**Kick-off memo: indoor tray delivery robot**

Our customer is a restaurant group that runs its own machines and pays for every repair. It is short of runners and wants a self-driving tray carrier between kitchen and tables. Plan for 3,000 a year at a factory cost of at most 2,000 euros each, tooling apart.

**Work**
- Three trays, 13 kg on each. Every tray has a flat area of at least 400 x 330 mm with 180 mm free above it, between 400 and 1,050 mm from the floor. A technician can move trays to other heights.
- A hand pressing 150 N on a loaded tray's front edge, or pushing 100 N forward at the top of the machine, must not bend or break anything.
- Speed 1.2 m/s; stop from that within 0.65 m on a dry floor.
- Climb 5 degree ramps fully loaded, stop on them and stay there.
- Turn on the spot in an 800 mm aisle. Keep driving where the floor dips by 8 mm.
- Avoid people, furniture and steps down.
- Let a standing guest or waiter read its messages and answer them.
- Run 12 hours on a charge and recharge within 6, unattended at a dock or from a cord.
- A latching emergency stop cuts the drive power. Afterwards staff can push the machine away on a level floor.

**Limits**
- 650 mm long, 600 mm wide, 1,450 mm high, 45 kg empty.

**Surroundings**
- Indoors, 5 to 40 °C, on greasy tiles that are mopped daily.
- Whatever food can touch is food-safe, has no holes, and lifts out to be washed.

**Repairs**
- On the customer's premises with hand tools. Battery, fuse, wheels and circuit boards must come out without taking down the structure that holds the trays.

Processes and suppliers are open.

**Design reasoning**

### What ramps, aisles and hands ask for

At the 45 kg limit the loaded robot weighs 84 kg. On 5 degrees it needs 84 × 9.81 × 0.087 = 72 N, plus about 16 N of rolling drag (2 % assumed). With two driven wheels of 140 mm that is 88 / 2 × 0.07 = 3.1 N m each. At 1.2 m/s they turn at 17 rad/s. Braking at 1.4 m/s² takes 1.2² / 2.8 = 0.51 m.

The hand on a tray loads the frame hard, because it acts far ahead of whatever holds the tray.

### Main choices

| Question | Chosen | Alternative | Why it loses |
|---|---|---|---|
| Driven axle | In the middle, casters at the four corners | 188 mm nearer one end | The far corner sweeps 970 mm instead of 638; the aisle is 800 |
| Wheel suspension | Rocker that also carries the front caster | Sprung arm with the wheel alone | Payload adds no grip; the ramp needs a friction of about 0.48 instead of 0.35, weight shift aside |
| Drive | Motor in the wheel, direct | Geared motor beside it | One more wearing part, in the room of the rocker |
| Tray frame | An upright at each side, joined by an arch | One column behind the trays | The hand's lever grows from 0.35 to 0.50 m, all on one post |
| Chassis | One die casting | Folded and welded sheet | Pivots, caster seats and board bosses become separate pieces to make and align; the cost aim decides against it |

### Grip that grows with the load

Each rocker pivots 130 mm ahead of the axle. The hub motor hangs behind the pivot. The front caster's stem stands 58 mm ahead of it, and its trailing wheel touches the floor 42 mm ahead.

The payload weighs 383 N. The pivots take 204/334 of it, 234 N, and the rockers pass 42/172 of that, 57 N, to the tyres. I estimate 165 N on both tyres empty, so about 222 N loaded. The springs give 2.5 N/mm and are compressed 13 mm, for 33 N each.

At full droop, 3.5 degrees, a tyre reaches about 9 mm below the plane of the casters.

### Hub motor without a gearbox

The motor is rated at 4 N m against the 3.1 needed. Its peak is 0.6 N m/A × 15 A = 9 N m. Two sealed 6002 bearings carry the wheel on a fixed hollow axle, through which the lead leaves.

A loaded tyre's 111 N acts 31 mm outside the arm. The 14.5 mm axle, with its 7 mm bore and the flat that the arm clamps, sees about 111 × 31 / 250 mm³ = 14 MPa. C45 yields at about 300 MPa, which leaves room for bumps. The tyre is NBR because of the grease, and O-rings and a lip seal keep mop water out.

There is no friction brake. It would add cost to each wheel and need a release before staff could push the robot. On a ramp the motors hold instead, from a low-voltage rail that the emergency stop leaves on. With a dead battery nothing holds, so each drive wheel must get a spring-applied brake after all, for more than 2.5 N m and with a hand release outside the covers; it replaces that rail, and costs money, current and room at the hub. It must close only after the motors have slowed the wheels, because both together could tip the robot.

### Trays on two leaning uprights

The uprights lean back 6 degrees and leave the front and rear open for dishes. Each has seven groups of threads, 73 mm apart. A tray stands on two angle-shaped hangers, each held by three countersunk M4 screws.

A hand on a front corner of the top tray acts about 340 mm ahead of the hanger: 150 N × 0.34 + 64 N × 0.11 = 58 N m, nearly all on one side. The outermost screw takes 58,000 × 22 / 968 = 1.3 kN from this and about 1.4 kN with its share of the weight, or 160 MPa over 8.8 mm². Class 8.8, which the parts list must still name, yields in shear at about 0.58 × 640 = 370 MPa. The upright's 5 mm strip bears 1,400 / (4 × 5) = 70 MPa, and 6063-T6 yields at 170.

Because the frame leans, the rails under a tray have a row of M5 threads, so the three trays stand plumb above each other.

The push at the top puts 100 × 1.12 / 2 = 56 N m into each upright's foot. Counting only its end walls and outer face (about 5,000 mm³), that is 11 MPa; the hand's 58 N m on one upright makes 12, again of 170.

Each tray has a moulded pan outside, an aluminium carrier that takes the load, and a closed liner and mat that lift out.

### Seeing low, high and down

One lidar looks through an 18 mm slot in the nose. Another rises through the deck, its top at 272 mm. A depth camera looks up through the front facet. Two floor sensors look down close to the nose, and two watch further ahead. The 10.1 inch touch display has its middle 1,219 mm up and tilts back 32 degrees.

### Pieces and how volume shapes them

| Pieces | Material | Process | What it asks of the shape |
|---|---|---|---|
| Chassis tub, swing arms, feet, motor covers, arch | Aluminium A380 | Die casting, then drilling or turning | Draft, even walls; one foot, turned round, serves both sides |
| Uprights, rails, hangers | Aluminium 6063-T6 | Extruded, sawn, drilled | Constant section; screw ports run through the upright |
| Band, shell, deck, head covers, tray pan | PC-ABS | Injection moulding | Leaning sides, ribs, play at the screws of large covers |
| Tray liner; mat | PP; silicone | Moulded; die-cut | Liner without holes |
| Tray carrier | Aluminium 5052-H32 | Blanked, bent | 9,000 a year repay a die |
| Arch cap, lidar stand, camera frame, board carrier | Aluminium 5052-H32 | Laser-cut, bent where needed | Flat blanks, no tool to pay for |
| Base plate, nose bracket; head and panel brackets | Steel DC01; S235 | Laser-cut, bent where needed | Same |
| Axle; rim | Steel C45; S235 | Turned; axle ground | Both bearing seats ground in one setting |
| Tyre | Rubber NBR | Moulded onto the rim | Two grooves key it |

Stators, magnets, dampers, casters, battery, sensors, computer, display and switches are bought.

### Battery, boards and leads

The pack holds 25.6 V × 20 Ah = 512 Wh. It lifts in from below on its base plate and plugs itself into a floating socket. The main boards stand on top of the chassis under the deck, with the fuse below a hatch.

Leads to the head climb inside the uprights through bushed 12 mm holes. The motor leads loop up into the chassis so that the rockers can swing.

### Assembly and repair

Motors go onto the rockers, and these into the tub from below. Battery, brackets, floor sensors, band and boards follow. Then come uprights, shell, deck, arch, head and trays.

For repairs the ring round the upper lidar and the deck's two screws come off. The deck then slides up the uprights by 240 mm, below the lowest tray, and uncovers the boards. A wheel comes off downward after two M6 clamp screws and its plug, which lies under the deck. The battery needs six M5 screws from below. For either job the robot must be raised or laid down.

### Check against the brief

| Target | Verdict |
|---|---|
| Three trays, 13 kg; area, free height, level | Met: mat 464 x 376 mm, 205 mm free, 486 to 926 mm up |
| Trays movable | Met: seven positions; off the usual three, a tray stands up to 4 mm out of line |
| Hand 150 N, push 100 N | Met by calculation at hanger screws and uprights; hangers, rails and tray carriers to be worked out; castings and joints to be tested; stability under the push missed: with the wheels held the empty robot tips at about 383 × 0.17 / 1.29 = 50 N |
| 1.2 m/s, 5 degree climb | Met by calculation for the motors: 3.1 of 4 N m; down ramps it is held to 0.3 m/s; speed on greasy tiles, held to 0.5 m/s until then, and grip on a wet or greasy ramp, closed to the robot until then, to be tested |
| Stop within 0.65 m | To be tested: 0.51 m plus reaction |
| Stay on a ramp | Met by calculation for the motors with power, at most 2.5 of 4 / √2 = 2.8 N m, as one winding can carry the peak current at rest; grip to be tested; missed without power |
| Turn in 800 mm | Met as drawn: 638 mm; to be checked with brakes and the new front stance |
| Dips of 8 mm | Met for reach: about 9 mm; the springs press less there, so grip is to be tested |
| People, furniture, steps | To be tested |
| Messages | To be tested |
| 12 h run | To be tested: 512 Wh / 40 W estimated = 12.8 h without brakes; 12 h leaves 512 / 12 − 40 = 2.7 W to hold both open, and if they take more the pack must grow |
| 6 h charge, dock or cord | To be tested: 20 Ah / 5 A = 4 h plus the final taper; dock and charger are still to be designed |
| Emergency stop, then push | Met on the level: two switches in series cut the drives, and the wheels then coast, with brakes only after the hand release; missed on a ramp, where the 3.3 V holding rail still feeds the motors |
| 650 x 600 x 1,450 mm | Met as drawn: 577 x 535 x 1,290; length and width stay open until brakes and casters have their places |
| 45 kg | To be checked: 39 kg estimated, which leaves 6 kg for brakes, ballast and any larger pack |
| Grease, mopping, 5 to 40 °C | To be tested |
| Food surfaces | Closed and removable: met; food safety to be tested |
| Repairs on site | Met by layout; times to be tested |
| 2,000 euros | Not costed, and a priced parts list is due before release; the single chassis casting, shared foot and laser-cut brackets serve it |

What I can't accept as it stands:
- With a dead battery, windings joined through resistors only slow the loaded robot to about 0.65 m/s on a 5 degree ramp (estimate). It must not be switched off there.
- Full braking needs a friction of 78 × 1.4 / 222 = 0.49, or about 0.44 with rolling drag helping. Greasy tiles may not give it. The controller therefore caps the speed on each such floor at what grip tests show it can stop from within 0.65 m. Until a floor is tested, the cap is 0.5 m/s: at 0.25 m/s² that takes 0.5² / 0.5 = 0.5 m plus reaction, and a friction of only 78 × 0.25 / 222 = 0.09. Where the far floor sensors get no echo from a greasy floor, the cap stays at 0.25 m/s, because the near ones see only 0.19 m: the stop then takes 0.25² / 0.5 = 0.13 m plus reaction.
- With the wheels held, a forward push of about 35 N at the height of the screen lifts the empty robot's rear casters (estimate). With half loads on the front of all trays they lift at about 1.7 m/s², close above the 1.4 used. On a 5 degree descent gravity adds 0.86 m/s², so the controller brakes at only 0.5 m/s² there, 1.36 in all, and holds the speed to 0.3 m/s: the stop takes 0.3² / 1 = 0.09 m plus reaction, within the 0.19 m that the near floor sensors see. It needs a friction of 78 × 1.36 / 222 = 0.48, or about 0.43 with rolling drag helping, which a greasy ramp may not give at any speed. A ramp therefore stays closed to the robot until grip tests on it, wet and greasy, allow the descent. The front casters and their pivots must also move ahead, with ballast low in the base: even at 45 kg, 100 N at the top asks for 100 × 1.29 / 441 = 0.29 m from the centre of gravity to the casters' contact, and a little more because the frame first leans forward on its rockers; the contact now lies 0.17 m ahead of the axle. Whether that fits in 650 mm, and what it costs in grip and turning room, has to be worked out.

Not yet in the model that follows, and each holds up its release:
- wheel brakes
- front stance and ballast
- class 8.8 for the hanger screws
- dock and charger
- the controller's lower limits for untested floors, lost echoes and descents: it still has 0.5 m/s on ramps and without echo, and 1.4 m/s² at every emergency stop

design.py (build123d, millimetres) builds the pieces and their assembly, and ends with product, the parts list, where each made piece names the folder of its shop programs. Its other words: bodies: what moves as one, the first standing still; joins: how the copies of a body hold; joints: a tree, each at 0 in the pose drawn; stops: copies that meet at the end of a range; loops: pins that close a linkage; rolls: how it runs on the floor; springs: their two ends; cables: drawn only; order: each copy with the way it comes from, and how far; show: about six seconds of the product at work; along: threaded on before the wire is fixed; carries: the load of its use; yearly: how many are made in a year; spec: the ratings, loads, sizes and flows of such a product; drives: what moves each axis; tools: tool points with their payload. Part 1 of 4:

FILE: design.py
"""X forward, y left, z up; the origin is on the floor between the drive wheels."""
import functools
import math
from itertools import accumulate

from build123d import *


SIDES = (1, -1)  # left, right
CLEAR = {3: 3.4, 4: 4.5, 5: 5.5, 6: 6.6, 10: 10.5}  # clearance holes by thread size
FLOAT = {3: 4.3, 4: 5.5}  # holes of the large mouldings, whose flanged screws float by what the shrinkage scatters
SUNK_HEAD = 2.24  # diameters, ISO 10642
SHEET, BRACKET_T, HEAVY_T = 2, 3, 4  # plates; the nose bracket; the brackets of head and charge panel
WALL = 3  # covers and chassis
ROOT_R, SHUT_OFF = 1.3, 3.5  # inside corners of the mouldings; the lean of openings where the halves of a tool shut on each other
GATE_RELIEF = (12, 0.6)  # width and depth of the room for what is left of a neighbour's gate

# Base covers. A plan is half length, half width, the centre of a corner and its radius.
PLAN = (287, 267.5, 137, 115, 140)
BAND_BOTTOM, BAND_WIDEST, SHELL_LEAN, SEAM = 33, 50, 4, 0.4
BAND_TOP = ((152, 57), (166, 75), (182, 81))  # x, z along the edge
SHELL_TOP = ((-287, 158), (-200, 160), (-124, 162), (-104, 168), (-83, 199), (17, 208), (50, 163), (67, 150), (100, 147), (233, 151), (287, 157))
SHELL_BEVEL = 5
SHELL_WALL, SHELL_LEDGE, LUG_T = 3.8, 4, 3.4
SLOT_Z = (57, 75)
SLOT_BACK = ((250, 24), (270, 150))  # x, y of the back wall behind the lower lidar
BAND_STATIONS, SHELL_STATIONS = (1.7, 2.32, 4.04, 4.9), (1.5, 4.5)  # where their lugs lie along the plan
DECK_PEGS, DECK_PEG_Z, PEG_GROMMET = ((233, 116), (160, 210)), 162, (8, 3, 4.2)  # the front of the deck plugs into grommets: hole, wall, bore
DECK_POST, DECK_POST_Z, DECK_WALL = (-236, 104), 169, 2.6  # its rear takes two M4 screws from above
HATCH_X, HATCH_SIZE, HATCH_CORNER, HATCH_LEDGE, HATCH_PITCH = -113, (148, 240), 20, 6, (121, 215)  # over the fuse and the plugs, and the pitch of its screws
HATCH_EDGE = 1  # the round of its lower edge, which clears the corner of its seat
INSERT_HOLE = 4.05  # at its mouth; a heat-set insert M3 takes a hole of 4
FACET_PLAN, FACET_Z = (203, 176, 160, 132, 32), 240  # where the deck's facet would end without the dome
DOME_X, DOME_Z, DOME_R, CREASE_R = 85, 221.5, 1300, 12
DECK_SEAM_X, DECK_SEAM_Y = 205, 150
COLLAR_TOP, COLLAR_REACH, COLLAR_R = 54, 37, 3  # the deck's collar round an upright: its top along the frame, how far its foot lies inward, and its blend into the dome
WINDOW_AT, WINDOW_SLOPE, WINDOW_SIZE, WINDOW_SUNK, WINDOW_T = (251.5, 0, 184), 49, (80, 19), 5, 1.5
DECK_BUTTON = (-208, 0, 191)
LIDAR_X, LIDAR_TOP, LIDAR_CAP, RING_D, RING_TOP, RING_DEEP = 166, 272, 47, 100, 227, 18
LIDAR_SCREWS = [(x, y) for x in (-24, 24) for y in (-24, 24)]
NOSE_LIDAR_X = 256
NOSE_LIDAR_SCREWS = [(NOSE_LIDAR_X + 2, s * 24) for s in SIDES]
PANEL_SIZE, PANEL_Z, PANEL_DEEP = (150, 80), 103, 20  # charge panel at the rear
PANEL_SCREWS, PANEL_SWITCH, PANEL_JACK, SWITCH_SUNK = ((-58, -25), (58, -25)), (-22, -22), (22, -22), 6
CONTACT_SIZE, CONTACT_ROWS, CONTACT_PITCH, TERMINAL_REACH = (112, 14, 3), (-2, 24), 84, 8

# Frame. FRAME has x forward and z up along the uprights; its origin is on the seats of the feet.
LEAN = 6
FRAME = Location((-28, 0, 153), (0, -LEAN, 0))
POST_IN, POST_OUT, POST_HALF, POST_FLAT, POST_BEVEL, POST_WALL, POST_STRIP = 221, 248, 48, 26, 12, 2, 5
POST_LENGTH = 900
OUTER_PORTS, INNER_PORTS = ((-36, 239), (36, 239)), ((-10, 230), (10, 230))  # screw ports of the extrusion
PORT_THREAD, DOWEL_D, DOWEL_DEEP = 18, 6, 12
CABLE_WAY, WAY_D = (22, 237), 12  # x, y of the leads in an upright, and the holes for their bushes
FOOT_HALF, FOOT_Y, FOOT_FLANGE, FOOT_HIGH = 76, (203, 244), 6, 20
FOOT_RIBS = (-38, -10, 10, 38)  # x of the ribs on a foot's inner side
FOOT_BOLTS, FOOT_WAYS = [(x, y) for x in (-64, 64) for y in (212, 232)], [(s * CABLE_WAY[0], CABLE_WAY[1]) for s in SIDES]
ARCH_HIGH, ARCH_UNDER, ARCH_R_OUT, ARCH_R_IN, ARCH_FLOOR, CAP_T, CAP_HALF = 152, 112, 100, 70, 6, 1.5, 46
HOOK_WIDE, HOOK_HIGH, HOOK_T, HOOK_Y = 20, 38, 2, 244  # the hooks of the cap, and the outer face of their tongues
END_STOCK = 1.2  # on the cast ends of the arch
ARCH = FRAME * Pos(0, 0, FOOT_HIGH + POST_LENGTH)
LID_SIZE, LID_SCREW_Y, LID_BUTTON_Y = (50, 254), 119, -40
LID_GATE = (0, 32, WALL + 0.5)  # the top of the pad that the lid is gated on, in an opening of the arch
BRACKET_SCREWS = [(x, s * y) for x, y in ((2, 14), (30, 28)) for s in SIDES]
NECK_X, NECK_HALF, NECK_HIGH = (-44, 53), 102, 15
NECK_SCREWS, STOP_AT, CAMERA_AT = ((0, -42), (0, 70)), (-4, -68), (-20, 0)
BUTTON_D, STOP_TRAVEL = 16, 3  # panel hole of 16 mm switches

# Head. HEAD has its origin in the middle of the glass and z toward the viewer.
HEAD_TILT = 32
HEAD = Plane((-60.5, 0, 1219), x_dir=(0, 1, 0), z_dir=(math.cos(math.radians(HEAD_TILT)), 0, math.sin(math.radians(HEAD_TILT)))).location
HEAD_SIZE, HEAD_CORNER, BEZEL_DEEP, HEAD_DEEP, HEAD_WALL, GLASS_T = (250, 168), 16, 6, 17, 2.5, 1.2
LCD_SIZE = (229, 144, 3)  # 10.1 inch panel
HEAD_SCREWS, HEAD_PAD, HEAD_WAY = [(x, y) for x in (-30, 30) for y in (-26, 0)], 4, (20, 0)
BEZEL_SCREWS, BEZEL_BOSS_Z = [(x, y) for x in (-100, 0, 100) for y in (-77, 77)], -9.5
HEAD_LEAD_Y, HEAD_PLUG_WINDOW, DISPLAY_BOARD_AT = 29, (20, 9), (0, 24, -10)  # the window passes a JST SH plug of 14 ways, 17 x 3

# Trays: a ribbed pan, a sheet carrier bonded into it, and a closed liner that lifts out to be washed
TRAY_SIZE, TRAY_CORNER, TRAY_RIM, TRAY_WALL = (520, 432), 60, 26, 2.5
TRAY_Z, TRAY_PITCH, TRAY_COUNT = 471, 220, 3
GROUP_COUNT, GROUP_PITCH, GROUP_RISE = 7, TRAY_PITCH / 3, 36  # the uprights take seven trays at once; a group's top hole above its tray's underside
HOLE_GROUPS = [TRAY_Z + GROUP_RISE + k * GROUP_PITCH for k in range(GROUP_COUNT)]  # height of the top hole of each group
HOLE_PATTERN = ((0, 0), (-20, -8), (21, -16))  # x, z from the top hole
CHEEK = ((-202, 26), (-118, 60), (-12, 60), (178, 26))  # x, z of its outline
NOTCH_WIDE, NOTCH_DEEP = 100, 8
TRAY_FLOOR, CARRIER_T, CARRIER_HALF, MAT_T, CHEEK_REACH = 11, 1.5, 213, 1, 196
RIM_THICK, COVE_R, MARGIN_HIGH, MAT_INSET = 6.8, 6, 3, 28  # the liner: its face from the outside of the pan, the blend to the rim, and the raised margin round the mat
LINER_T, LINER_GAP = 1.5, 0.2  # its wall, and the seam under its flange
HANGER_LONG, HANGER_HIGH, HANGER_T, HANGER_FOOT, HANGER_HOLE = 70, 44, 3.5, 7, 7  # a tray stands on two hangers, 1.2 clear of each, and floats 1 each way on its M5 screws
RAIL_X, RAIL_Y, RAIL_WIDE, RAIL_SCREWS = (-165, 15), 197, 16, (-155, 5)  # the bar under each side of the carrier, and x of its screws
TRAY_SCREWS, COLLAR_HIGH, PAN_SEAT = [(x, y) for x in (-200, 200) for y in (-150, 150)], 1.3, 7
PAN_WELL, SPRUE_HOLE = 8.4, 10  # the room for a pan screw's head; the hole in the carrier under the liner's sprue mark

# Chassis
TUB_Z, FLOOR_Z, TOWER_Z, BAY_Z, TUNNEL_Z, TUB_DRAFT = 36, 40, 138, 150, 160, 1.5
MOUTH_BREAK = 0.3  # the chamfer of the threads that open under the floor
CASTER_AT, CASTER_SEAT, CASTER_D, CASTER_TRAIL = (188, 136), 86, 60, 16
CASTER_HEX, CASTER_BOSS, CASTER_WELL_Z = 22, 6, 112  # the stem's hexagon; what its nut clamps; the floor of the wells above the front casters
HOOD_D, HOOD_TOP, HOOD_HOLE = 34, 128, 23  # the round hoods in these wells; a socket spanner passes their holes
WHEEL_RIM, WHEEL_RIM_Y = 4, 252  # the raised rim round each wheel's opening: width, and its face
BATTERY_X, BATTERY_SIZE = -50, (254, 128, 112)
BATTERY_SCREWS = [(BATTERY_X + x, y) for x in (-105, 105) for y in (-45, 45)]
PLATE_SCREWS = [(x, s * y) for x, y in ((104, 52), (52, 90), (-238, 62)) for s in SIDES]
CARRIER_Z, CARRIER_SCREWS = 163, [(x, s * y) for x, y in ((-168, 52), (40, 30)) for s in SIDES]
STAND_Z, STAND_T, STAND_SCREWS = 188, 3, [(x, y) for x in (59, 73) for y in (-52, 52)]
CAMERA_SCREWS, CAMERA_BACK, CAMERA_PITCH = [(231, s * 89) for s in SIDES], 28, 45
NOSE_SCREWS, NOSE_WALL, LAMP_Z, LAMP_LEAD_Y, NOSE_LEAD_Z = [(258, s * 38) for s in SIDES], 233.5, 112, 16, 57
LAMP_SLEEVE = 11
NOSE_LEADS, CROSS_WALL = ((0, NOSE_LEAD_Z), (LAMP_LEAD_Y, LAMP_Z)), (225, 231)  # y, z of the lead holes; x of the wall between the front towers
FLOOR_SENSOR, FLOOR_SENSOR_EARS, FLOOR_LEAD_Z = (258, 64), 12, 48  # beside the lower lidar
FLOOR_SENSOR_SCREWS = [(FLOOR_SENSOR[0], s * FLOOR_SENSOR[1] + k * FLOOR_SENSOR_EARS) for s in SIDES for k in SIDES]
FAR_SENSOR, FAR_EYE_Z, FAR_WINDOW = (254, 112), 69, (16, 8)  # behind the back wall of the lidar's slot; width and height of its window there
FAR_SENSOR_SCREWS = [(FAR_SENSOR[0], s * FAR_SENSOR[1] + k * FLOOR_SENSOR_EARS) for s in SIDES for k in SIDES]
RESISTOR_AT, RESISTOR_SIZE, RESISTOR_EARS = (-204, -50), (14, 50, 15), ((10.5, 20), (-10.5, -20))  # the brake resistor, which the tub cools
RESISTOR_SCREWS = [(RESISTOR_AT[0] + x, RESISTOR_AT[1] + y) for x, y in RESISTOR_EARS]
GRILLE_X, GRILLE_Y = (197, 221), range(18, 65, 9)  # slots that let the sound out below
REAR_SCREWS = [(-252, s * 30) for s in SIDES]
SPEAKER_X, SPEAKER_EARS = 156, 43
SPEAKER_SCREWS = [(SPEAKER_X + s * SPEAKER_EARS, 0) for s in SIDES]
MOTOR_LEAD, MOTOR_LEAD_D, BATTERY_LEAD = (0, 102), 30, (-118, 47)  # round holes in the tub
MOTOR_CABLE_D, GROMMET_D, GROMMET_BORE, NOSE_LEAD_D = 5, 16, 12, 12
BATTERY_PLUG, PLUG_FLAT, BATTERY_THREAD, BATTERY_LEAD_Z = (16, 22), 5.5, 22, 177  # diameter, height and flat of the pack's plug; thread of its socket; where the leads leave this
SOCKET_NECK, SOCKET_KEY, SOCKET_FLOAT, SOCKET_BOSS_Z = 24, (4, 15.5), (1, 0.3), 167  # the socket's neck, width and reach of its key, and its play across and along the hole
BATTERY_PIN, BATTERY_POLES = (3.5, 8), ((-4, 0), (4, 0))  # diameter and reach of the socket's two power pins, and where they stand
GATE_AT, GATE_D = (5, 0), 40  # where the tub is gated
STANDOFF, STANDOFF_D = 6, 4.2  # self-clinching

# Boards and modules: middle, size, pitch of the four holes
BOARD_T = 1.6
CONTROLLER = ((-4, 0), (76, 136), (68, 128))
POWER_BOARD = ((-109, -24), (120, 100), (112, 92))
DRIVER = ((103, 162), (108, 68), (100, 46))
COMPUTER, RADIO = ((-126, 126), (64, 90), (56, 82)), ((-126, -126), (56, 80), (48, 72))
DISPLAY_BOARD = ((0, 0), (56, 70), (48, 62))
# Sockets at a board's edge: x, y, the angle they face, and their height above it
POWER_SOCKETS = {"battery": (28.5, 50, 90, 4), "computer": (-38, 50, 90, 3), "left drive": (45, 50, 90, 4), "right drive": (45, -50, -90, 4), "controller": (9, -50, -90, 3), "stop": (-34, -50, -90, 3),
                 "button": (-60, 32, 180, 3), "charge": (-60, 12, 180, 4), "dock": (-60, -6, 180, 4), "brake": (-60, -27, 180, 4)}
CONTROLLER_SOCKETS = {"computer": (-20, 68, 90, 2), "battery": (0, 68, 90, 2), "left CAN": (21, 68, 90, 2), "power": (-13, -68, -90, 3), "start": (8, -68, -90, 2), "right CAN": (21, -68, -90, 2),
                      "speaker": (38, -16, 0, 2), "lamp": (38, 16, 0, 2), "left floor": (38, 30, 0, 2), "right floor": (38, -30, 0, 2), "left far": (38, 5.5, 0, 2), "right far": (38, -5.5, 0, 2)}
DRIVER_SOCKETS = {"power": (-7, -34, -90, 4), "motor": (10, -34, -90, 4), "sensors": (26, -34, -90, 2), "CAN": (39, -34, -90, 2)}
# The computer's latching sockets on its front face: y and width. Their JST GH plugs, 9 x 4.3, pass every 12 mm hole on their way; the head's plug goes through lengthwise.
COMPUTER_PORTS = {"controller": (96, 9), "upper lidar": (106.5, 9), "depth camera": (117, 9), "lower lidar": (127.5, 9), "top camera": (138, 9), "head": (152, 16)}
COMPUTER_HIGH, PORT_HIGH, PORT_DEEP = 24, 19, 4

WHEEL_D, WHEEL_W, WHEEL_Y = 140, 44, 218
AXLE_Z = WHEEL_D / 2
ARM_Y, ARM_W, PIVOT, PIVOT_D = 162, 52, (130, 77), 10
PIVOT_LEDGE = (146, 62)  # beside the pivots the tub's wells run on to this x, with a floor at this z above the casters
DROOP, SWING = 3.5, 5
DAMPER_X, DAMPER_Z, DAMPER_D, EYE_W, EYE_PIN = -42, (72, 168), 16, 11, 6
# The spring gives 2.5 N/mm and 33 N as fitted. The two tyres carry 165 N of the empty robot and 225 N of the loaded one, which needs a friction of 0.44 for its stop at 1.4 m/s2,
# and 0.35 up a 5 degree ramp. The rear casters stay down to 3.9 m/s2 empty, 2.5 with the full load, 2.0 with that 40 ahead, 1.8 with 13 kg on the front half of the top tray, 1.7 with 6.5 kg on each front half.
SPRING_OD, SPRING_WIRE, SPRING_FITTED, SPRING_FREE, SPRING_COILS, SPRING_SEAT = 24, 2.2, 50, 63, 9, 13
COLLAR_SCREW_Z = 3
BUSH = (10.05, 12, 6, 1.5)  # flanged bush: bore, outside, length, flange
PIVOT_PIN, DAMPER_PIN = (PIVOT_D - 0.03, 70.2, 9, 1.1), (EYE_PIN, 26.8, 5, 0.7)  # diameter, grip, groove, clip
ARM_TOP, ARM_WALL, PIVOT_PAD, CLAMP_PITCH, CLAMP_SIZE = 18, 3.5, 11, 30, (50, 40, 8)

# Hub motor, along its axle: z = 0 in the middle of the tyre
RIM_OD, RIM_ID, RIM_W, RIM_SCREWS_D, RIM_SCREWS = 118, 104, 34, 111, 5  # from screw to screw is three pole pairs: the encoder ring is in phase however the cover goes on
POLES, RIM_GROOVE = 30, (2, 6, 1.2)  # the two grooves that key the tyre: from, to, depth
KEY_D, KEY_LENGTH, ROTOR_KEY, STATOR_KEY = 3, 8, (36, 51, -9.5), (0, 22.5, 5)  # dowels that clock magnets and stator: angle, radius of the inner end, z
ENCODER, ENCODER_KEY = (68, 56, 2.5), (3, 2, 1.2)  # outside, bore, thickness; width, reach and height of the cover's key in its back
STATOR_OD, STATOR_ID, STACK, AIR_GAP = 97, 58, 20, 0.5
BEARING, BEARING_Z, BEARING_SEAT = (15, 32, 9), 11, 31.98  # 6002; its inner face; N7 in the covers
AXLE_MID, AXLE_BORE, AXLE_BORE_END, AXLE_END, AXLE_FLAT = 19, 7, -12, -84, 6
AXLE_SEAT, AXLE_CLAMP, AXLE_STEP = 14.99, 14.5, -29  # g6, since the outer rings turn; the relieved end that the arm clamps; where the seat ends
SEAL = (15, 26, 5)
SENSOR_D, SENSOR_SCREWS, SENSOR_GAP = (41, 68), ((0, 24.75), (0, -24.75)), 0.5
PHASE_SEAT = (7, 7.4)  # the spot face that the slanted hole of the phases starts on: diameter, z of its middle
END_FLOAT, PHASE_HOLE_D, SOCKET_NOTCH = 0.2, 5, (12, 4)  # of the outer bearing; the phases' way through the carrier; width and depth of the room for the sensor board's socket


# ---------------------------------------------------------------- features

def tan(degrees):
    return math.tan(math.radians(degrees))


def both(points):
    """The points on the left, and their mirror images on the right."""
    return [(p[0], s * p[1], *p[2:]) for p in points for s in SIDES]


def corners(board, side=1):
    """The four holes of a board."""
    (x, y), _, (dx, dy) = board
    return [(x + i * dx / 2, side * y + j * dy / 2) for i in SIDES for j in SIDES]


def contour(points, plane=Plane.XY):
    """A closed wire through (x, y) or (x, y, corner radius)."""
    edges, marks = [], []
    for before, here, after in zip([points[-1], *points], points, [*points[1:], points[0]]):
        p = Vector(*here[:2])
        if len(here) < 3 or not here[2]:
            marks.append((p, None, p))
            continue
        a, b = (Vector(*before[:2]) - p).normalized(), (Vector(*after[:2]) - p).normalized()
        half = math.acos(a.dot(b)) / 2
        reach = here[2] / math.tan(half)
        marks.append((p + a * reach, p + (a + b).normalized() * (here[2] / math.sin(half) - here[2]), p + b * reach))
    for (start, mid, end), following in zip(marks, [*marks[1:], marks[0]]):
        if mid is not None:
            edges.append(Edge.make_three_point_arc(start, mid, end))
        if (following[0] - end).length > 1e-6:
            edges.append(Edge.make_line(end, following[0]))
    return Wire(edges).transform_shape(plane.reverse_transform)


def oblong(x0, x1, y0, y1, r=0, z=0):
    return contour([(x0, y0, r), (x1, y0, r), (x1, y1, r), (x0, y1, r)], Plane.XY.offset(z))


def centred(size, r=0, z=0, less=0):
    """A rounded rectangle about the origin, set in all round by less."""
    x, y = size[0] / 2 - less, size[1] / 2 - less
    return oblong(-x, x, -y, y, r and r - less, z)


def ruled(*wires):
    return Solid.make_loft(wires, ruled=True)


def lies_at(edge, z):
    box = edge.bounding_box()
    return abs(box.min.Z - z) + abs(box.max.Z - z) < 1e-3


def eased(solid, radius, z):
    """The solid with its edges at height z rounded."""
    return solid.fillet(radius, [e for e in solid.edges() if lies_at(e, z)]) if radius else solid


def block(x0, x1, y0, y1, z0, z1, r=0, draft=0, edge=0, less=0):
    """A block with these sizes at z0, narrowing by draft toward z1, where its edge is rounded; less sets its sides in."""
    (y0, y1), step = sorted((y0, y1)), abs(z1 - z0) * tan(draft)
    return eased(ruled(*(oblong(x0 + k, x1 - k, y0 + k, y1 - k, r and r - k, z) for k, z in ((less, z0), (less + step, z1)))), edge, z1)


def rod(at, along, d, length, draft=0):
    """A round that starts at at with diameter d."""
    plane = Plane(at, z_dir=along)
    return Solid.make_cone(d / 2, d / 2 - length * tan(draft), length, plane) if draft else Solid.make_cylinder(d / 2, length, plane)


def posts(points, d, z0, z1, draft=0):
    """Upright rounds with diameter d at z0."""
    return [rod((*p[:2], z0), (0, 0, z1 - z0), d, abs(z1 - z0), draft) for p in points]


def spots(points, z, down=False):
    """Places at these points; down turns them over."""
    return [Pos(*p[:2], z) * Rot(180 * down, 0, 0) for p in points]


def turned(profile):
    """A solid of revolution about z from (radius, z) or (radius, z, corner radius)."""
    return Solid.revolve(Face(contour(profile, Plane.XZ)), 360, Axis.Z)


def tube(outer, inner, z0, z1):
    return turned([(inner / 2, z0), (outer / 2, z0), (outer / 2, z1), (inner / 2, z1)])


def prism(wire, along):
    return Solid.extrude(Face(wire), along)


def sunk_holes(points, z, depth, way=-1, d=3):
    """Holes for ISO 10642 screws whose heads are flush at z."""
    head, clear = SUNK_HEAD * d / 2, CLEAR[d] / 2
    return [Pos(*p, z) * turned([(0, 0), (head, 0), (clear, way * (head - clear)), (clear, way * depth), (0, way * depth)]) for p in points]


def circle_of(d, count, start=0):
    return [(d / 2 * math.cos(a), d / 2 * math.sin(a)) for a in (math.radians(start + 360 * k / count) for k in range(count))]


def cut(*shapes):
    add(list(shapes), mode=Mode.SUBTRACT)


def one(shape):
    """The result of a boolean as one shape."""
    solids = shape.solids()
    return solids[0] if len(solids) == 1 else Compound(list(solids))


def blank(outline, *holes):
    """A flat sheet. Each of holes is a wire, or (diameter, centres)."""
    inner = []
    for hole in holes:
        inner += [hole] if isinstance(hole, Wire) else [Wire.make_circle(hole[0] / 2, Plane((*p, 0))) for p in hole[1]]
    return Face(outline, inner)


def k_factor(radius, t):
    return 0.38 if radius <= t else 0.43 if radius <= 3 * t else 0.5


def allowance(angle, radius, t):
    return math.radians(abs(angle)) * (radius + k_factor(radius, t) * t)


def folded(flat, t, bends=()):
    """The flat, t thick, with each bend (from, to, angle, inside radius) folding what lies left of its line."""
    base, parts = flat, []
    for start, end, angle, radius in bends:
        line = Vector(*end) - Vector(*start)
        place, half = Plane((*start, 0), x_dir=line, z_dir=(0, 0, 1)).location, allowance(angle, radius, t) / 2
        beyond = lambda y: place * Face(oblong(-1000, 1000, y, 1000))
        hinge = Axis((0, -half, t + radius if angle > 0 else -radius), (1 if angle > 0 else -1, 0, 0))
        section = Face(Wire.make_polygon([(0, -half, 0), (line.length, -half, 0), (line.length, -half, t), (0, -half, t)]))
        flange = Solid.extrude((flat - (place * Face(oblong(-1000, 1000, -1000, half)))).face(), (0, 0, t))
        parts += [place * Solid.revolve(section, abs(angle), hinge), place * (Pos(0, -2 * half) * place.inverse() * flange).rotate(hinge, abs(angle))]
        base = (base - beyond(-half)).face()
    return [Solid.extrude(base, (0, 0, t)), *parts]


# ---------------------------------------------------------------- the plan of the base

def plan_point(s, plan=PLAN):
    """Place and outward angle on the left half of a plan: s runs from 0 at the nose over 3 at the side to 6 at the tail."""
    if s > 3:
        x, y, angle = plan_point(6 - s, plan)
        return -x, y, math.pi - angle
    a, b, cx, cy, r = plan
    front, side = (((n - c) ** 2 + other ** 2 - r * r) / (2 * (n - c - r)) for n, c, other in ((a, cx, cy), (b, cy, cx)))
    turns = (0, math.asin(cy / (front - r)), math.acos(cx / (side - r)), math.pi / 2)
    k = min(int(s), 2)
    (x, y, radius), angle = ((a - front, 0, front), (cx, cy, r), (0, b - side, side))[k], turns[k] + (s - k) * (turns[k + 1] - turns[k])
    return x + radius * math.cos(angle), y + radius * math.sin(angle), angle


def plan_wire(inset, z):
    """The plan's eight arcs."""
    def at(s, side):
        x, y, angle = plan_point(s)
        return x - inset * math.cos(angle), side * (y - inset * math.sin(angle)), z
    arcs = [((1, -1), (0, 1), (1, 1)), ((1, 1), (1.5, 1), (2, 1)), ((2, 1), (3, 1), (4, 1)), ((4, 1), (4.5, 1), (5, 1)),
            ((5, 1), (6, 1), (5, -1)), ((5, -1), (4.5, -1), (4, -1)), ((4, -1), (3, -1), (2, -1)), ((2, -1), (1.5, -1), (1, -1))]
    return Wire([Edge.make_three_point_arc(*(at(*p) for p in arc)) for arc in arcs])


STATIONS = [k + i / n for k, n in enumerate((6, 14, 18, 18, 9, 5)) for i in range(n)] + [6]


def height(rows, x, blend=9):
    """The height of an edge that runs through rows of (x, z), its corners blended."""
    def straight(v):
        v = min(max(v, rows[0][0]), rows[-1][0])
        (x0, z0), (x1, z1) = next(pair for pair in zip(rows, rows[1:]) if v <= pair[1][0])
        return z0 + (z1 - z0) * (v - x0) / (x1 - x0)
    return sum(straight(x + blend * k / 8) * (9 - abs(k)) for k in range(-8, 9)) / 81


def ring(where, plan=PLAN):
    """A closed curve round the base; where(x) gives its inset from the plan and its height."""
    spots = [plan_point(s) for s in STATIONS]
    run = [0, *accumulate(math.dist(a[:2], b[:2]) for a, b in zip(spots, spots[1:]))]
    left = []
    for s, spot in zip(STATIONS, spots):
        (x, y, angle), (inset, z) = plan_point(s, plan), where(spot[0])
        left.append(Vector(x - inset * math.cos(angle), y - inset * math.sin(angle), z))
    speeds = left[1].Y / run[1], left[-2].Y / (run[-1] - run[-2])
    return Wire([Edge.make_spline([Vector(p.X, s * p.Y, p.Z) for p in left], [(0, s * speeds[0], 0), (0, -s * speeds[1], 0)], parameters=run, scale=False) for s in SIDES])


def hoop(*rings):
    """The solid whose section runs from ring to ring and back to the first."""
    faces = [Face.make_surface_from_curves(a, b) for p, q in zip(rings, [*rings[1:], rings[0]]) for a, b in zip(*(w.edges().sort_by(Axis.Y) for w in (p, q)))]
    return Solid(Shell(faces)).fix()


def leaning(z):
    """How far the band and the shell have leaned in at height z."""
    return (z - BAND_WIDEST) * tan(SHELL_LEAN)


def band_top(x):
    return height(BAND_TOP, x)


WAIST = ((222, FLOOR_Z + 1.5), (252, SLOT_Z[0] - 1.5))  # where the band's inside is narrowest: at its lugs, and under the slot


def band_waist(x):
    return height(WAIST, x)


def shell_top(x):
    return height(SHELL_TOP, x)


def shell_edge(inward, up):
    """A ring that follows the shell's top edge."""
    return ring(lambda x: (leaning(shell_top(x)) + inward, shell_top(x) + up))


def on_plan(s, inset):
    x, y, angle = plan_point(s)
    return round(x - inset * math.cos(angle)), round(y - inset * math.sin(angle))


BAND_LUGS, SHELL_LUGS = [on_plan(s, 12.5) for s in BAND_STATIONS], [on_plan(s, 34) for s in SHELL_STATIONS]


def lug_seat(x):
    """The height of the underside of the shell's lug at x."""
    return round(shell_top(x * 1.11)) - 7


# ---------------------------------------------------------------- base covers

def slot_room():
    """The slot that the lower lidar looks through, and the far floor sensors' windows in its back wall; all open toward the front."""
    (x0, y0), (x1, y1) = SLOT_BACK
    plan = prism(contour([(x0, -y0), (x0, y0), (x1, y1), (300, y1 + 14), (300, -y1 - 14), (x1, -y1)], Plane.XY.offset(40)), (0, 0, 50))
    slot = one(plan & prism(contour([(240, SLOT_Z[0] + 0.6), (310, SLOT_Z[0] - 0.3), (310, SLOT_Z[1] + 0.3), (240, SLOT_Z[1] - 0.6)], Plane.XZ.offset(-200)), (0, -400, 0)))
    slot = slot.fillet(1, [e for e in slot.edges() if e.center().X < x1 and e.bounding_box().size.Z < 1])
    window = ruled(centred(FAR_WINDOW, 2, 4), centred(FAR_WINDOW, 2, 14, -0.5))
    return one(slot.fuse(*(Plane((*p, FAR_EYE_Z), x_dir=(0, 1, 0), z_dir=(1, 0, 0)).location * window for p in both([FAR_SENSOR]))))


def lidar_room():
    return block(NOSE_LIDAR_X - 26, NOSE_LIDAR_X + 21.5, -21.5, 21.5, BAND_WIDEST, SLOT_Z[1] - 1, 3, SHUT_OFF)


def make_band():
    ((x0, y0), (x1, y1)), (wide, deep) = SLOT_BACK, GATE_RELIEF
    back = lambda x, z: contour([(x0 + x, -y0), (x0 + x, y0), (x1 + x + 2, y1 + 13), (300, y1 + 13), (300, -y1 - 13), (x1 + x + 2, -y1 - 13)], Plane.XY.offset(z))
    with BuildPart() as band:
        add(hoop(ring(lambda x: (1.5, BAND_BOTTOM)), ring(lambda x: (0, BAND_WIDEST)), ring(lambda x: (leaning(band_top(x)), band_top(x))),
                 ring(lambda x: (3.8, band_top(x))), ring(lambda x: (4.2, band_waist(x))), ring(lambda x: (3.8, BAND_BOTTOM))))
        add(one(ruled(back(-2.6, SLOT_Z[0] - 2.5), back(-2, SLOT_Z[1] + 2.5)) & ruled(plan_wire(2.8, 40), plan_wire(2.8, 90))))  # pocket round the slot
        fillet([e for e in band.edges() if e.length > y1 and any(lies_at(e, z) for z in (SLOT_Z[0] - 2.5, SLOT_Z[1] + 2.5))], ROOT_R)
        cut(slot_room(), lidar_room())
        lugs = [one(ruled(*(lug_outline(p, 7 - k, z) for k, z in ((0, FLOOR_Z), (0.1, FLOOR_Z + WALL)))) & ruled(plan_wire(2.5, 30), plan_wire(2.5, 50))) for p in both(BAND_LUGS)]
        add(lugs)
        cut(*posts(both(BAND_LUGS), FLOAT[4], FLOOR_Z - 1, FLOOR_Z + WALL + 1))
        cut(block(-wide / 2, wide / 2, PLAN[1] - 8, PLAN[1] + 2, band_top(0) - deep, band_top(0) + 1, 0, -45))  # under the shell's gate
    return band.part


def lug_outline(at, radius, z, reach=28):
    """A tab with a round end about at, which runs out to the cover's wall."""
    x, y = abs(at[0]) - PLAN[2], abs(at[1]) - PLAN[3]
    way = Vector(math.copysign(max(x, 0), at[0]), math.copysign(y, at[1]))
    return contour([(-radius, -radius, radius - 1), (reach, -radius), (reach, radius), (-radius, radius, radius - 1)], Plane((*at, z), x_dir=way, z_dir=(0, 0, 1)))


def panel_window():
    return PANEL * ruled(centred(PANEL_SIZE, 10, -25, 0.1), centred(PANEL_SIZE, 10, 25, -1.3))


def post_notches():
    """Where the uprights pass the shell's shoulders."""
    return [block(-85, 19, s * 200, s * (POST_OUT + 0.4), 180, 230, 5, -1) for s in SIDES]


PANEL = Plane((-PLAN[0], 0, PANEL_Z), x_dir=(0, -1, 0), z_dir=(-1, 0, 0)).location


def make_shell():
    hem = lambda inward: ring(lambda x: (leaning(band_top(x)) + inward, band_top(x) + SEAM))
    seat, (wide, deep), tail = SHELL_BEVEL + SEAM, GATE_RELIEF, shell_top(-PLAN[0])
    with BuildPart() as shell:
        add(hoop(hem(0), shell_edge(0, -4), shell_edge(SHELL_BEVEL - 2, -0.8), shell_edge(SHELL_BEVEL, 0), shell_edge(seat - 0.2, -WALL), shell_edge(seat + SHELL_LEDGE, -WALL),
                 shell_edge(seat + SHELL_LEDGE - 0.2, -2 * WALL), shell_edge(SHELL_WALL, -2 * WALL), hem(SHELL_WALL)))
        for at in both(SHELL_LUGS):
            z = lug_seat(at[0])
            add(ruled(lug_outline(at, 7, z, 23.5), lug_outline(at, 7.1, z + LUG_T, 23.6)))
        cut(*posts(both(SHELL_LUGS), FLOAT[4], 130, 170), *post_notches(), panel_window())
        x = leaning(tail) + seat - PLAN[0]
        cut(block(x - deep - 0.2, x + 2, -wide / 2, wide / 2, tail - WALL + 0.2, tail + 1, 1, -2))  # behind the deck's gate
    return shell.part


WINDOW = Plane(WINDOW_AT, x_dir=(0, 1, 0), z_dir=(math.sin(math.radians(WINDOW_SLOPE)), 0, math.cos(math.radians(WINDOW_SLOPE)))).location


def window_taper(z0, z1, grow=0):
    """The chamfered recess of the camera window, gentle enough to leave the mould upward."""
    return WINDOW * ruled(*(centred(WINDOW_SIZE, WINDOW_SIZE[1] / 2 - 0.5, z, -0.3 - grow - (z - z0) * 1.3) for z in (z0, z1)))


def window_opening():
    floor = (WINDOW * Pos(0, 0, -WINDOW_SUNK)).position
    half_x, half_y = WINDOW_SIZE[1] / 2 * math.cos(math.radians(WINDOW_SLOPE)) - 1.2, WINDOW_SIZE[0] / 2 - 3
    return block(floor.X - half_x, floor.X + half_x, -half_y, half_y, floor.Z - 16, floor.Z + 9, half_x - 0.8, SHUT_OFF, less=-16 * tan(SHUT_OFF))


def post_room():
    """Where the left upright passes the deck: open to the side, and widening upward so that it leaves the mould."""
    def section(z):
        grow = (z - 199) * tan(SHUT_OFF)
        back, front = post_x(z) - POST_HALF - 0.7, post_x(190) + POST_HALF + 0.7 + grow
        inner = POST_IN - 0.5 - grow
        return contour([(back, 280), (back, inner + POST_BEVEL - 2), (back + 17, inner), (front - 17, inner), (front, inner + POST_BEVEL - 2), (front, 280)], Plane.XY.offset(z))
    return ruled(section(170), section(230))


def post_x(z):
    return FRAME.position.X - (z - FRAME.position.Z) * tan(LEAN)


def dome(under):
    """What lies under the deck's dome, lowered by under."""
    sphere = Solid.make_sphere(DOME_R - under, Plane((DOME_X, 0, DOME_Z - DOME_R), x_dir=(0, 0, -1), z_dir=(0, 1, 0)), -30, 30)
    return one(sphere & block(-320, 320, -300, 300, 100, 300))


def dome_z(x, y):
    return DOME_Z - DOME_R + math.sqrt(DOME_R ** 2 - (x - DOME_X) ** 2 - y ** 2)


@functools.cache
def deck_body(under):
    """The deck as a solid, with its surface lowered by under: facet and dome with a blend between them, a collar at each upright and the button's plinth."""
    edge, drop = SHELL_BEVEL + SEAM, under * 1.5
    top = ring(lambda x: (0, FACET_Z - drop), FACET_PLAN)
    if under:
        rim = WALL * min(under / DECK_WALL, 1)
        facet = ruled(ring(lambda x: (2, 110)), shell_edge(edge - 2, -rim), shell_edge(edge + under, -rim), top)
    else:
        facet = ruled(ring(lambda x: (leaning(shell_top(x)) + edge - 1.2, 120)), shell_edge(edge, 0), top)
    collars = [FRAME * block(-POST_HALF - 32, POST_HALF + 32, s * (POST_IN - COLLAR_REACH), s * 320, 12, COLLAR_TOP - under, 40, 36, less=under) for s in SIDES]
    plinth = posts([DECK_BUTTON], 34 - 2 * under, DECK_BUTTON[2] - 14, DECK_BUTTON[2] - under, 15)
    crown = one(dome(under).fuse(*collars))
    if not under:
        crown = crown.fillet(COLLAR_R, [e for e in crown.faces().filter_by(GeomType.SPHERE).edges() if abs(e.center().X) < 150 and POST_IN - COLLAR_REACH < abs(e.center().Y) < 295])
    body = one(facet & one(crown.fuse(*plinth)))
    crease = body.faces().filter_by(GeomType.SPHERE).edges().filter_by(GeomType.BSPLINE).sort_by(SortBy.LENGTH)[-4:]
    return body.fillet(CREASE_R - under, crease)


def deck_holes():
    return [*posts([(LIDAR_X, 0)], RING_D + 1, 200, 230, -1), *posts([DECK_BUTTON], BUTTON_D + 0.2, 185, 200), post_room(), post_room().mirror(Plane.XZ)]


HATCH = Pos(HATCH_X, 0, dome_z(HATCH_X, 0)) * Rot(0, math.degrees(math.asin((HATCH_X - DOME_X) / DOME_R)), 0)  # tangent to the dome
HATCH_SCREWS = [(x, y, round(dome_z(x, y) - 1, 1)) for x, y in corners(((HATCH_X, 0), HATCH_SIZE, HATCH_PITCH))]  # the seats of their heads


def hatch_plan(less=0, corner=HATCH_CORNER, draft=-1):
    """The outline of the hatch, set in by less and carried plumb through the dome."""
    return ruled(*(Pos(0, 0, z) * HATCH * centred(HATCH_SIZE, corner, 0, less + z * tan(draft)) for z in (-18, 8)))


def dished(solid, radius):
    """The solid with the edges of its lower face, which follows the dome, rounded."""
    return solid.fillet(radius, solid.faces().filter_by(GeomType.SPHERE).sort_by(Axis.Z)[0].edges())


def hatch_opening():
    """Its wide corners leave the ledge a gusset for each screw."""
    return hatch_plan(HATCH_LEDGE, 50)


def deck_peg():
    """A cross of two blades, whose shoulder sits on the grommet; its tip is 0.5 tight in it."""
    z, r = DECK_PEG_Z + 2, PEG_GROMMET[2] / 2 + 0.25
    blade = block(-8, 8, -0.55, 0.55, z - 9, 205, 0, -0.5)
    return one(turned([(0, z - 8), (r - 1, z - 8), (r - 0.1, z - 5), (r, z), (5, z), (5.6, 204), (0, 204)]) & one(blade + Rot(0, 0, 90) * blade))


def make_deck():
    cups = posts(both([DECK_POST]), 15, DECK_POST_Z, 190, -1)
    pocket = turned([(0, -1), (FLOAT[4] / 2, -1), (FLOAT[4] / 2, DECK_WALL), (5.5, DECK_WALL), (5.9, 14), (0, 14)])
    ledge = one(hatch_plan(-DECK_WALL) - dome(WALL + DECK_WALL))
    bosses = [rod((x, y, z - WALL - 8.5), (0, 0, 1), 8, 14, -1) for x, y, z in HATCH_SCREWS]
    room = one(deck_body(DECK_WALL).cut(window_taper(-WINDOW_SUNK - DECK_WALL, 3, 1), *cups, ledge, *bosses, *(Pos(*p) * deck_peg() for p in both(DECK_PEGS))))
    roots = room.faces().filter_by(GeomType.SPHERE).sort_by(SortBy.AREA)[-1].inner_wires()
    room = room.fillet(ROOT_R, max(roots, key=lambda wire: wire.length).edges())  # round the hatch's ledge
    with BuildPart() as deck:
        add(deck_body(0))
        cut(*(p * pocket for p in spots(both([DECK_POST]), DECK_POST_Z)))
        cut(room)
        cut(window_taper(-WINDOW_SUNK, 3), *deck_holes())
        cut(window_opening())
        cut(dished(one(hatch_plan() - dome(WALL)), ROOT_R))
        cut(hatch_opening(), *(rod((x, y, z - 1), (0, 0, -1), INSERT_HOLE, WALL + 6, 0.5) for x, y, z in HATCH_SCREWS))
        cut(*(one(block(DECK_SEAM_X, PLAN[0], s * DECK_SEAM_Y - 0.5, s * DECK_SEAM_Y + 0.5, 140, 230) - Pos(0, 0, -0.8) * deck_body(0)) for s in SIDES))  # seams of the front facet
    return deck.part


def make_service_hatch():
    """It lies flush in the dome, on a ledge all round."""
    with BuildPart() as hatch:
        add(dished(one(hatch_plan(0.6, draft=0.6) - dome(WALL)), HATCH_EDGE))
        add(dome(0), mode=Mode.INTERSECT)
        cut(*(hole for x, y, z in HATCH_SCREWS for hole in posts([(x, y)], 6.4, z, z + 3, -3) + posts([(x, y)], CLEAR[3], z, z - WALL - 1)))
    return hatch.part


def window_flat():
    return blank(centred(WINDOW_SIZE, WINDOW_SIZE[1] / 2 - 0.5))


def make_camera_window():
    with BuildPart() as window:
        extrude(window_flat(), WINDOW_T, dir=(0, 0, 1))
    return window.part


def make_lidar_ring():
    with BuildPart() as collar:
        add(turned([(LIDAR_CAP / 2 + 0.6, -WALL), (RING_D / 2 - 2.7, -WALL, 1), (RING_D / 2 - 2.3, -RING_DEEP), (RING_D / 2, -RING_DEEP), (RING_D / 2 - 0.4, 0, 2), (LIDAR_CAP / 2 + 0.7, 0)]))
        cut(*sunk_holes(LIDAR_SCREWS, 0, WALL))
    return collar.part


def switch_recess(wall=0):
    """The pocket that keeps the rocker 1 below the panel's face, grown by wall."""
    return Pos(*PANEL_SWITCH) * block(-12.5, 12.5, -9.5, 9.5, -SWITCH_SUNK - wall, -1 if wall else 1, 2, -2, less=-wall)


def make_charge_panel():
    """Its face is z = 0; the contacts lie on it, and two posts reach back to the bracket."""
    with BuildPart() as panel:
        add(eased(ruled(centred(PANEL_SIZE, 10, -PANEL_DEEP), centred(PANEL_SIZE, 10, 0, 0.4)), 2.5, 0))
        cut(ruled(centred(PANEL_SIZE, 10, -PANEL_DEEP, 2.2), centred(PANEL_SIZE, 10, -2.5, 2.6)))
        add([*posts(PANEL_SCREWS, 12.6, -PANEL_DEEP, -1, -1), eased(switch_recess(2.5), 2, -SWITCH_SUNK - 2.5)])
        fillet([e for e in panel.edges() if lies_at(e, -2.5) and panel.part.is_inside(e @ 0.5 + (0, 0, 1))], ROOT_R)
        cut(eased(switch_recess(), ROOT_R, -SWITCH_SUNK))
        cut(*posts(PANEL_SCREWS, 8.4, 2.5 - PANEL_DEEP, 1, -1), *posts(PANEL_SCREWS, CLEAR[3], -PANEL_DEEP, 0))
        cut(*posts(CONTACT_SCREWS, CLEAR[3], -3, 1), *posts([PANEL_JACK], 8.2, -3, 1), Pos(*PANEL_SWITCH) * block(-9.6, 9.6, -6.5, 6.5, -SWITCH_SUNK - 3, 1))
    return panel.part


CONTACT_SCREWS = [(s * CONTACT_PITCH / 2, y) for y in CONTACT_ROWS for s in SIDES]
CONTACT_LEADS = [(x - TERMINAL_REACH, y) for x, y in CONTACT_SCREWS[::2]]
PANEL_LEADS = [PANEL_SWITCH, PANEL_JACK, *CONTACT_LEADS]


def contact_flat():
    return blank(centred(CONTACT_SIZE, CONTACT_SIZE[1] / 2 - 1))


def make_charge_contact():
    """Two flush studs are clinched into it. The terminal is locked between two nuts on one of them, so no plastic bears the contact pressure."""
    with BuildPart() as contact:
        extrude(contact_flat(), CONTACT_SIZE[2], dir=(0, 0, 1))
        cut(*posts([(s * CONTACT_PITCH / 2, 0) for s in SIDES], 3, 0, CONTACT_SIZE[2]))
    return contact.part


# ---------------------------------------------------------------- frame

def post_section(less=0, inner=0):
    """The D of an upright: flat outside, a flat strip between two rounded bevels inside."""
    x, y0, y1 = POST_HALF - less, POST_IN + (inner or less), POST_OUT - less
    half = [(x, y1, 4.5 - less), (x, POST_IN + POST_BEVEL + less * 0.6, 8 - less), (POST_FLAT + 6 + (inner and 2), y0, 16 - less)]
    return [*half, *((-x, y, r) for x, y, r in half[::-1])]


def upright_profile():
    """The extrusion, x from its own middle and y from the robot's: a thick strip for the hangers' screws, and four screw ports."""
    ports = OUTER_PORTS + INNER_PORTS
    room = Face(contour(post_section(POST_WALL, POST_STRIP)))
    webs = [Face(oblong(x - 3, x + 3, y, POST_OUT)) for x, y in OUTER_PORTS] + [Face(oblong(x - 5.2, x + 5.2, POST_IN, y)) for x, y in INNER_PORTS]
    room = room.cut(*(Face(Wire.make_circle(5.2, Plane((*p, 0)))) for p in ports), *webs).clean().faces().sort_by(SortBy.AREA)[-1]
    return blank(contour(post_section()), room.outer_wire(), (5, ports))


def tray_holes():
    """x and z of the tapped holes, along an upright from its lower end."""
    spots = [((FRAME * Pos(0, 0, FOOT_HIGH)).inverse() * Pos(post_x(z) + dx, 0, z + dz)).position for z in HOLE_GROUPS for dx, dz in HOLE_PATTERN]
    return [(p.X, p.Z) for p in spots]

def make_left_upright():
    with BuildPart() as upright:
        extrude(upright_profile(), POST_LENGTH, dir=(0, 0, 1))
        cut(*(rod((x, POST_IN, z), (0, 1, 0), 4, POST_STRIP + 0.5) for x, z in tray_holes()))
        cut(*posts(OUTER_PORTS + INNER_PORTS, 6, 0, PORT_THREAD), *posts(OUTER_PORTS, 6, POST_LENGTH, POST_LENGTH - PORT_THREAD), *posts(INNER_PORTS, DOWEL_D, POST_LENGTH, POST_LENGTH - DOWEL_DEEP))
    return upright.part


def make_right_upright():
    with BuildPart() as upright:
        add(make_left_upright().mirror(Plane.XZ))
    return upright.part


def foot_rooms():
    """What the lower die forms: pockets for the screw heads, and a tunnel for the leads on either side."""
    x, y = CABLE_WAY
    tunnels = [block(s * x - 6.9, s * x + 6.9, FOOT_Y[0] - 5, y + 6.9, 0, FOOT_HIGH - 6, 6, SHUT_OFF) for s in SIDES]
    middle = block(-16.5, 16.5, POST_IN + 2, FOOT_Y[1] - 3.5, 0, FOOT_HIGH - 6, 3, 2)
    ends = [block(*sorted((s * 31.5, s * 45)), POST_IN - 0.5, POST_IN + 9, 0, FOOT_HIGH - 4, 3, 2) for s in SIDES]
    return [*tunnels, middle, *ends, *posts(OUTER_PORTS, 11.6, 0, FOOT_HIGH - 6, 2)]


def make_frame_foot(machined=True):
    """Drawn for the left side; turned round, it serves the right."""
    with BuildPart() as foot:
        add(block(-FOOT_HALF, FOOT_HALF, FOOT_Y[0], FOOT_Y[1] + 1, 0, FOOT_FLANGE, 14, 3))
        add(block(-POST_HALF - 1, POST_HALF + 1, POST_IN - 3, POST_OUT + 0.6, 0, FOOT_HIGH, 6, 2))
        for s in SIDES:  # a gusset between each pair of bolts
            y = (FOOT_BOLTS[0][1] + FOOT_BOLTS[1][1]) / 2
            add(ruled(*(oblong(*sorted((s * 45, s * x)), y - k, y + k, 0, z) for x, k, z in ((FOOT_HALF - 3, 1.9, FOOT_FLANGE - 1), (POST_HALF, 1.3, FOOT_HIGH - 1)))))
        for x in FOOT_RIBS:
            add(ruled(*(oblong(x - k, x + k, y, POST_IN - 1, 0, z) for y, k, z in ((FOOT_Y[0] + 1.5, 1.9, FOOT_FLANGE - 1), (POST_IN - 2, 1.3, FOOT_HIGH - 1)))))
        add(block(-12, 12, POST_OUT - POST_WALL - 6, POST_OUT - POST_WALL - 0.1, FOOT_HIGH - 1, FOOT_HIGH + 5, 2, 3, 0.8))  # pilot in the upright's hollow
        cut(*foot_rooms())
        if machined:
            cut(*posts(OUTER_PORTS + INNER_PORTS, CLEAR[6], 0, FOOT_HIGH + 1), *posts(FOOT_BOLTS, CLEAR[6], 0, FOOT_FLANGE + 1), *posts(FOOT_WAYS, WAY_D, 10, FOOT_HIGH + 1))
    return foot.part


def arch_sweep(profile, half, top, radius, splay=0):
    """What an inverted U encloses, its edge shaped by profile: (x, distance outside the U, corner radius) from back to front."""
    centre, lean = Vector(0, half - radius, top - radius), math.radians(splay)
    outline = [(profile[0][0], 0), *((x, radius + k, r) for x, k, r in profile), (profile[-1][0], 0)]
    section = lambda angle: Face(contour(outline, Plane(centre, x_dir=(1, 0, 0), z_dir=(0, -math.sin(angle), math.cos(angle)))))
    leg = Solid.extrude(section(lean), Vector(0, math.sin(lean), -math.cos(lean)) * (centre.Z + 30))
    corner = Solid.revolve(section(lean), 90 - splay, Axis(centre, (1, 0, 0)))
    left = [leg, corner, Solid.extrude(section(math.pi / 2), (0, -centre.Y, 0)), Solid.make_box(profile[-1][0] - profile[0][0], centre.Y + 9, centre.Z + 30, Plane((profile[0][0], 0, -30)))]
    return one(left[0].fuse(*left[1:], *(s.mirror(Plane.XZ) for s in left)).clean())


def arch_inside(wall=0, splay=0):
    """The opening under the arch; the flat has a slight crown, the draft from the middle."""
    half = [(POST_FLAT + 6 - wall * 0.3, 0.5 + wall, 16 - wall), (POST_HALF + 4, POST_BEVEL + 2.9 + wall * 1.3, 0)]
    return arch_sweep([*((-x, k, r) for x, k, r in half[::-1]), (0, wall, 0), *half], POST_IN, ARCH_UNDER, ARCH_R_IN, splay)


@functools.cache
def arch_channel():
    """The hollow of the arch, open upward and outward, less its bosses; a slide forms it."""
    narrow = lambda z: CAP_HALF - 2 - (ARCH_HIGH - z) * tan(1)  # leaves the cap a land of 2 or more
    wedge = ruled(*(oblong(-narrow(z), narrow(z), -300, 300, 0, z) for z in (ARCH_FLOOR, ARCH_HIGH + 60)))
    bosses = posts(BRACKET_SCREWS, 7.4, ARCH_HIGH - CAP_T, ARCH_UNDER, -1)
    hollow = wedge.cut(arch_inside(WALL, 1.5), *bosses)
    hatches = [block(-17, 17, s * 22, s * 112, ARCH_UNDER + 8, ARCH_UNDER - 6, 6, 3) for s in SIDES]
    slots = [block(-HOOK_WIDE / 2 - 0.3, HOOK_WIDE / 2 + 0.3, s * (HOOK_Y - HOOK_T - 0.3), s * (HOOK_Y - 0.05), -END_STOCK - 0.5, ARCH_FLOOR + 1, 0, -2) for s in SIDES]
    return one(one(hollow).fuse(*hatches, *slots))


def make_arch(machined=True):
    edge = [(POST_HALF - 9, 0, 0), (CAP_HALF, -0.2, 0), (POST_HALF, -2.2, 0)]
    stock = [(-60, 0), (60, 0)] if machined else [(-60, 0), (0, -END_STOCK), (60, 0)]
    with BuildPart() as arch:
        add(arch_sweep([*((-x, k, r) for x, k, r in edge[::-1]), *edge], POST_OUT - CAP_T, ARCH_HIGH - CAP_T, ARCH_R_OUT - CAP_T))
        cut(arch_inside(), prism(contour([*stock, (60, -40), (-60, -40)], Plane.XZ.offset(-300)), (0, -600, 0)))
        cut(arch_channel())
        if machined:
            cut(*posts(both(OUTER_PORTS), CLEAR[6], 0, ARCH_FLOOR), *posts(both(INNER_PORTS), DOWEL_D + 0.1, 0, ARCH_FLOOR), *posts(both([CABLE_WAY]), WAY_D, 0, ARCH_FLOOR))
            cut(*posts(BRACKET_SCREWS, 4, ARCH_HIGH, ARCH_HIGH - 11), *posts([(0, s * LID_SCREW_Y) for s in SIDES], 3, ARCH_UNDER - 1, ARCH_UNDER + WALL + 1))
    return arch.part


def cap_sheet():
    """The strip that closes the arch: flat, thickness, bends. Its underside is z = 0."""
    radius, straight = ARCH_R_OUT - CAP_T, POST_OUT - ARCH_R_OUT
    roll = allowance(90, radius, CAP_T)
    end = straight + roll + ARCH_HIGH - ARCH_R_OUT - 0.2
    flat = blank(oblong(-CAP_HALF, CAP_HALF, -end, end), (CLEAR[4], BRACKET_SCREWS), (3.8, NECK_SCREWS), (26, [STOP_AT]), (14, [CAMERA_AT]), (GROMMET_D + 4, [HEAD_WAY]))
    return flat, CAP_T, [((-s * CAP_HALF, s * (straight + roll / 2)), (s * CAP_HALF, s * (straight + roll / 2)), -90, radius) for s in SIDES]


def make_arch_cap():
    with BuildPart() as cap:
        add(folded(*cap_sheet()))
    return cap.part


def hook_profile():
    """y and z, in the arch: a pad that is bonded inside the cap's end, and a tongue that drops into the slot in the arch's floor."""
    pad, back, step = POST_OUT - CAP_T, HOOK_Y - HOOK_T, ARCH_FLOOR + 3
    return [(pad, step), (pad, HOOK_HIGH), (pad - HOOK_T, HOOK_HIGH), (pad - HOOK_T, step + HOOK_T), (back, step + HOOK_T), (back, 1), (HOOK_Y - 0.8, 1), (HOOK_Y, 3), (HOOK_Y, step)]


def make_cap_hook():
    """With these and the four screws of the head bracket the cap is held, and it lifts off to reach the arch's screws."""
    with BuildPart() as hook:
        extrude(Face(contour(hook_profile(), Plane.YZ.offset(-HOOK_WIDE / 2))), HOOK_WIDE, dir=(1, 0, 0))
    return hook.part


def make_arch_lid():
    """Its seat follows the crown of the crossbar; z = 0 is its outer face."""
    with BuildPart() as lid:
        add(eased(ruled(centred(LID_SIZE, 8, 0, 0.6), centred(LID_SIZE, 8, WALL + 1)), 1.2, 0))
        add(Pos(0, 0, WALL - ARCH_UNDER) * arch_inside(), mode=Mode.INTERSECT)
        add(rod(LID_GATE, (0, 0, -1), 5, 1, -10))
        cut(*posts([(0, LID_BUTTON_Y)], 24, WALL - 0.3, WALL + 1))  # seat of the button's nut
        cut(*sunk_holes([(0, s * LID_SCREW_Y) for s in SIDES], 0, WALL + 1, 1), *posts([(0, LID_BUTTON_Y)], BUTTON_D + 0.2, 0, WALL + 1))
    return lid.part


def neck_body(less=0):
    x0, x1 = NECK_X
    low, high = -bool(less), NECK_HIGH - less
    at = lambda z: oblong(x0 + less * 1.1 + z * 0.5, x1 - less * 1.1 - z * tan(HEAD_TILT - LEAN), -NECK_HALF + less * 1.3 + z * 0.85, NECK_HALF - less * 1.3 - z * 0.85, 26 - less - z * 0.4, z)
    return eased(ruled(at(low), at(high)), 5 - less, high)


def neck_notch():
    """The opening toward the head, for its bracket and lead."""
    return block(NECK_X[1] - 16, NECK_X[1] + 10, -42, 42, -1, NECK_HIGH - 3, 3, 3)


def make_neck():
    with BuildPart() as neck:
        add(neck_body())
        cut(neck_body(2.5))
        add(posts(NECK_SCREWS, 6.6, 0, NECK_HIGH - 1, -1))
        cut(*posts(NECK_SCREWS, 2.8, 0, NECK_HIGH - 2.5, 0.6), *posts([STOP_AT], BUTTON_D + 0.2, 5, NECK_HIGH + 1), *posts([CAMERA_AT], 14.2, 5, NECK_HIGH + 1), neck_notch())
    return neck.part


# ---------------------------------------------------------------- head

def head_bracket_sheet():
    """Lies on the arch cap; its flange folds down parallel to the screen."""
    angle, t, radius, half = 90 - (HEAD_TILT - LEAN), HEAVY_T, HEAVY_T, 38
    local = lambda y: ((ARCH * Pos(0, 0, ARCH_HIGH)).inverse() * HEAD * Pos(0, y, -HEAD_DEEP - t)).position
    zero, slope = local(0), math.sin(math.radians(angle))
    corner, setback, bend = zero.X + zero.Z / tan(angle), radius * tan(angle / 2), allowance(angle, radius, t)
    on_flange = lambda y: corner - 2 * setback + bend - zero.Z / slope - y
    flat = blank(oblong(-6, on_flange(HEAD_SCREWS[0][1] - 10), -half, half, 5), (CLEAR[4], BRACKET_SCREWS), (GROMMET_D, [HEAD_WAY]))
    line = corner - setback + bend / 2
    return flat, t, [((line, half), (line, -half), -angle, radius)]


def head_bracket_threads():
    screen = (ARCH * Pos(0, 0, ARCH_HIGH)).inverse() * HEAD
    return [((screen * Pos(*p, -HEAD_DEEP)).position, -Plane(screen).z_dir) for p in HEAD_SCREWS]


def make_head_bracket():
    with BuildPart() as bracket:
        add(folded(*head_bracket_sheet()))
        cut(*(rod(at - way, way, 4, HEAVY_T + 2) for at, way in head_bracket_threads()))
    return bracket.part
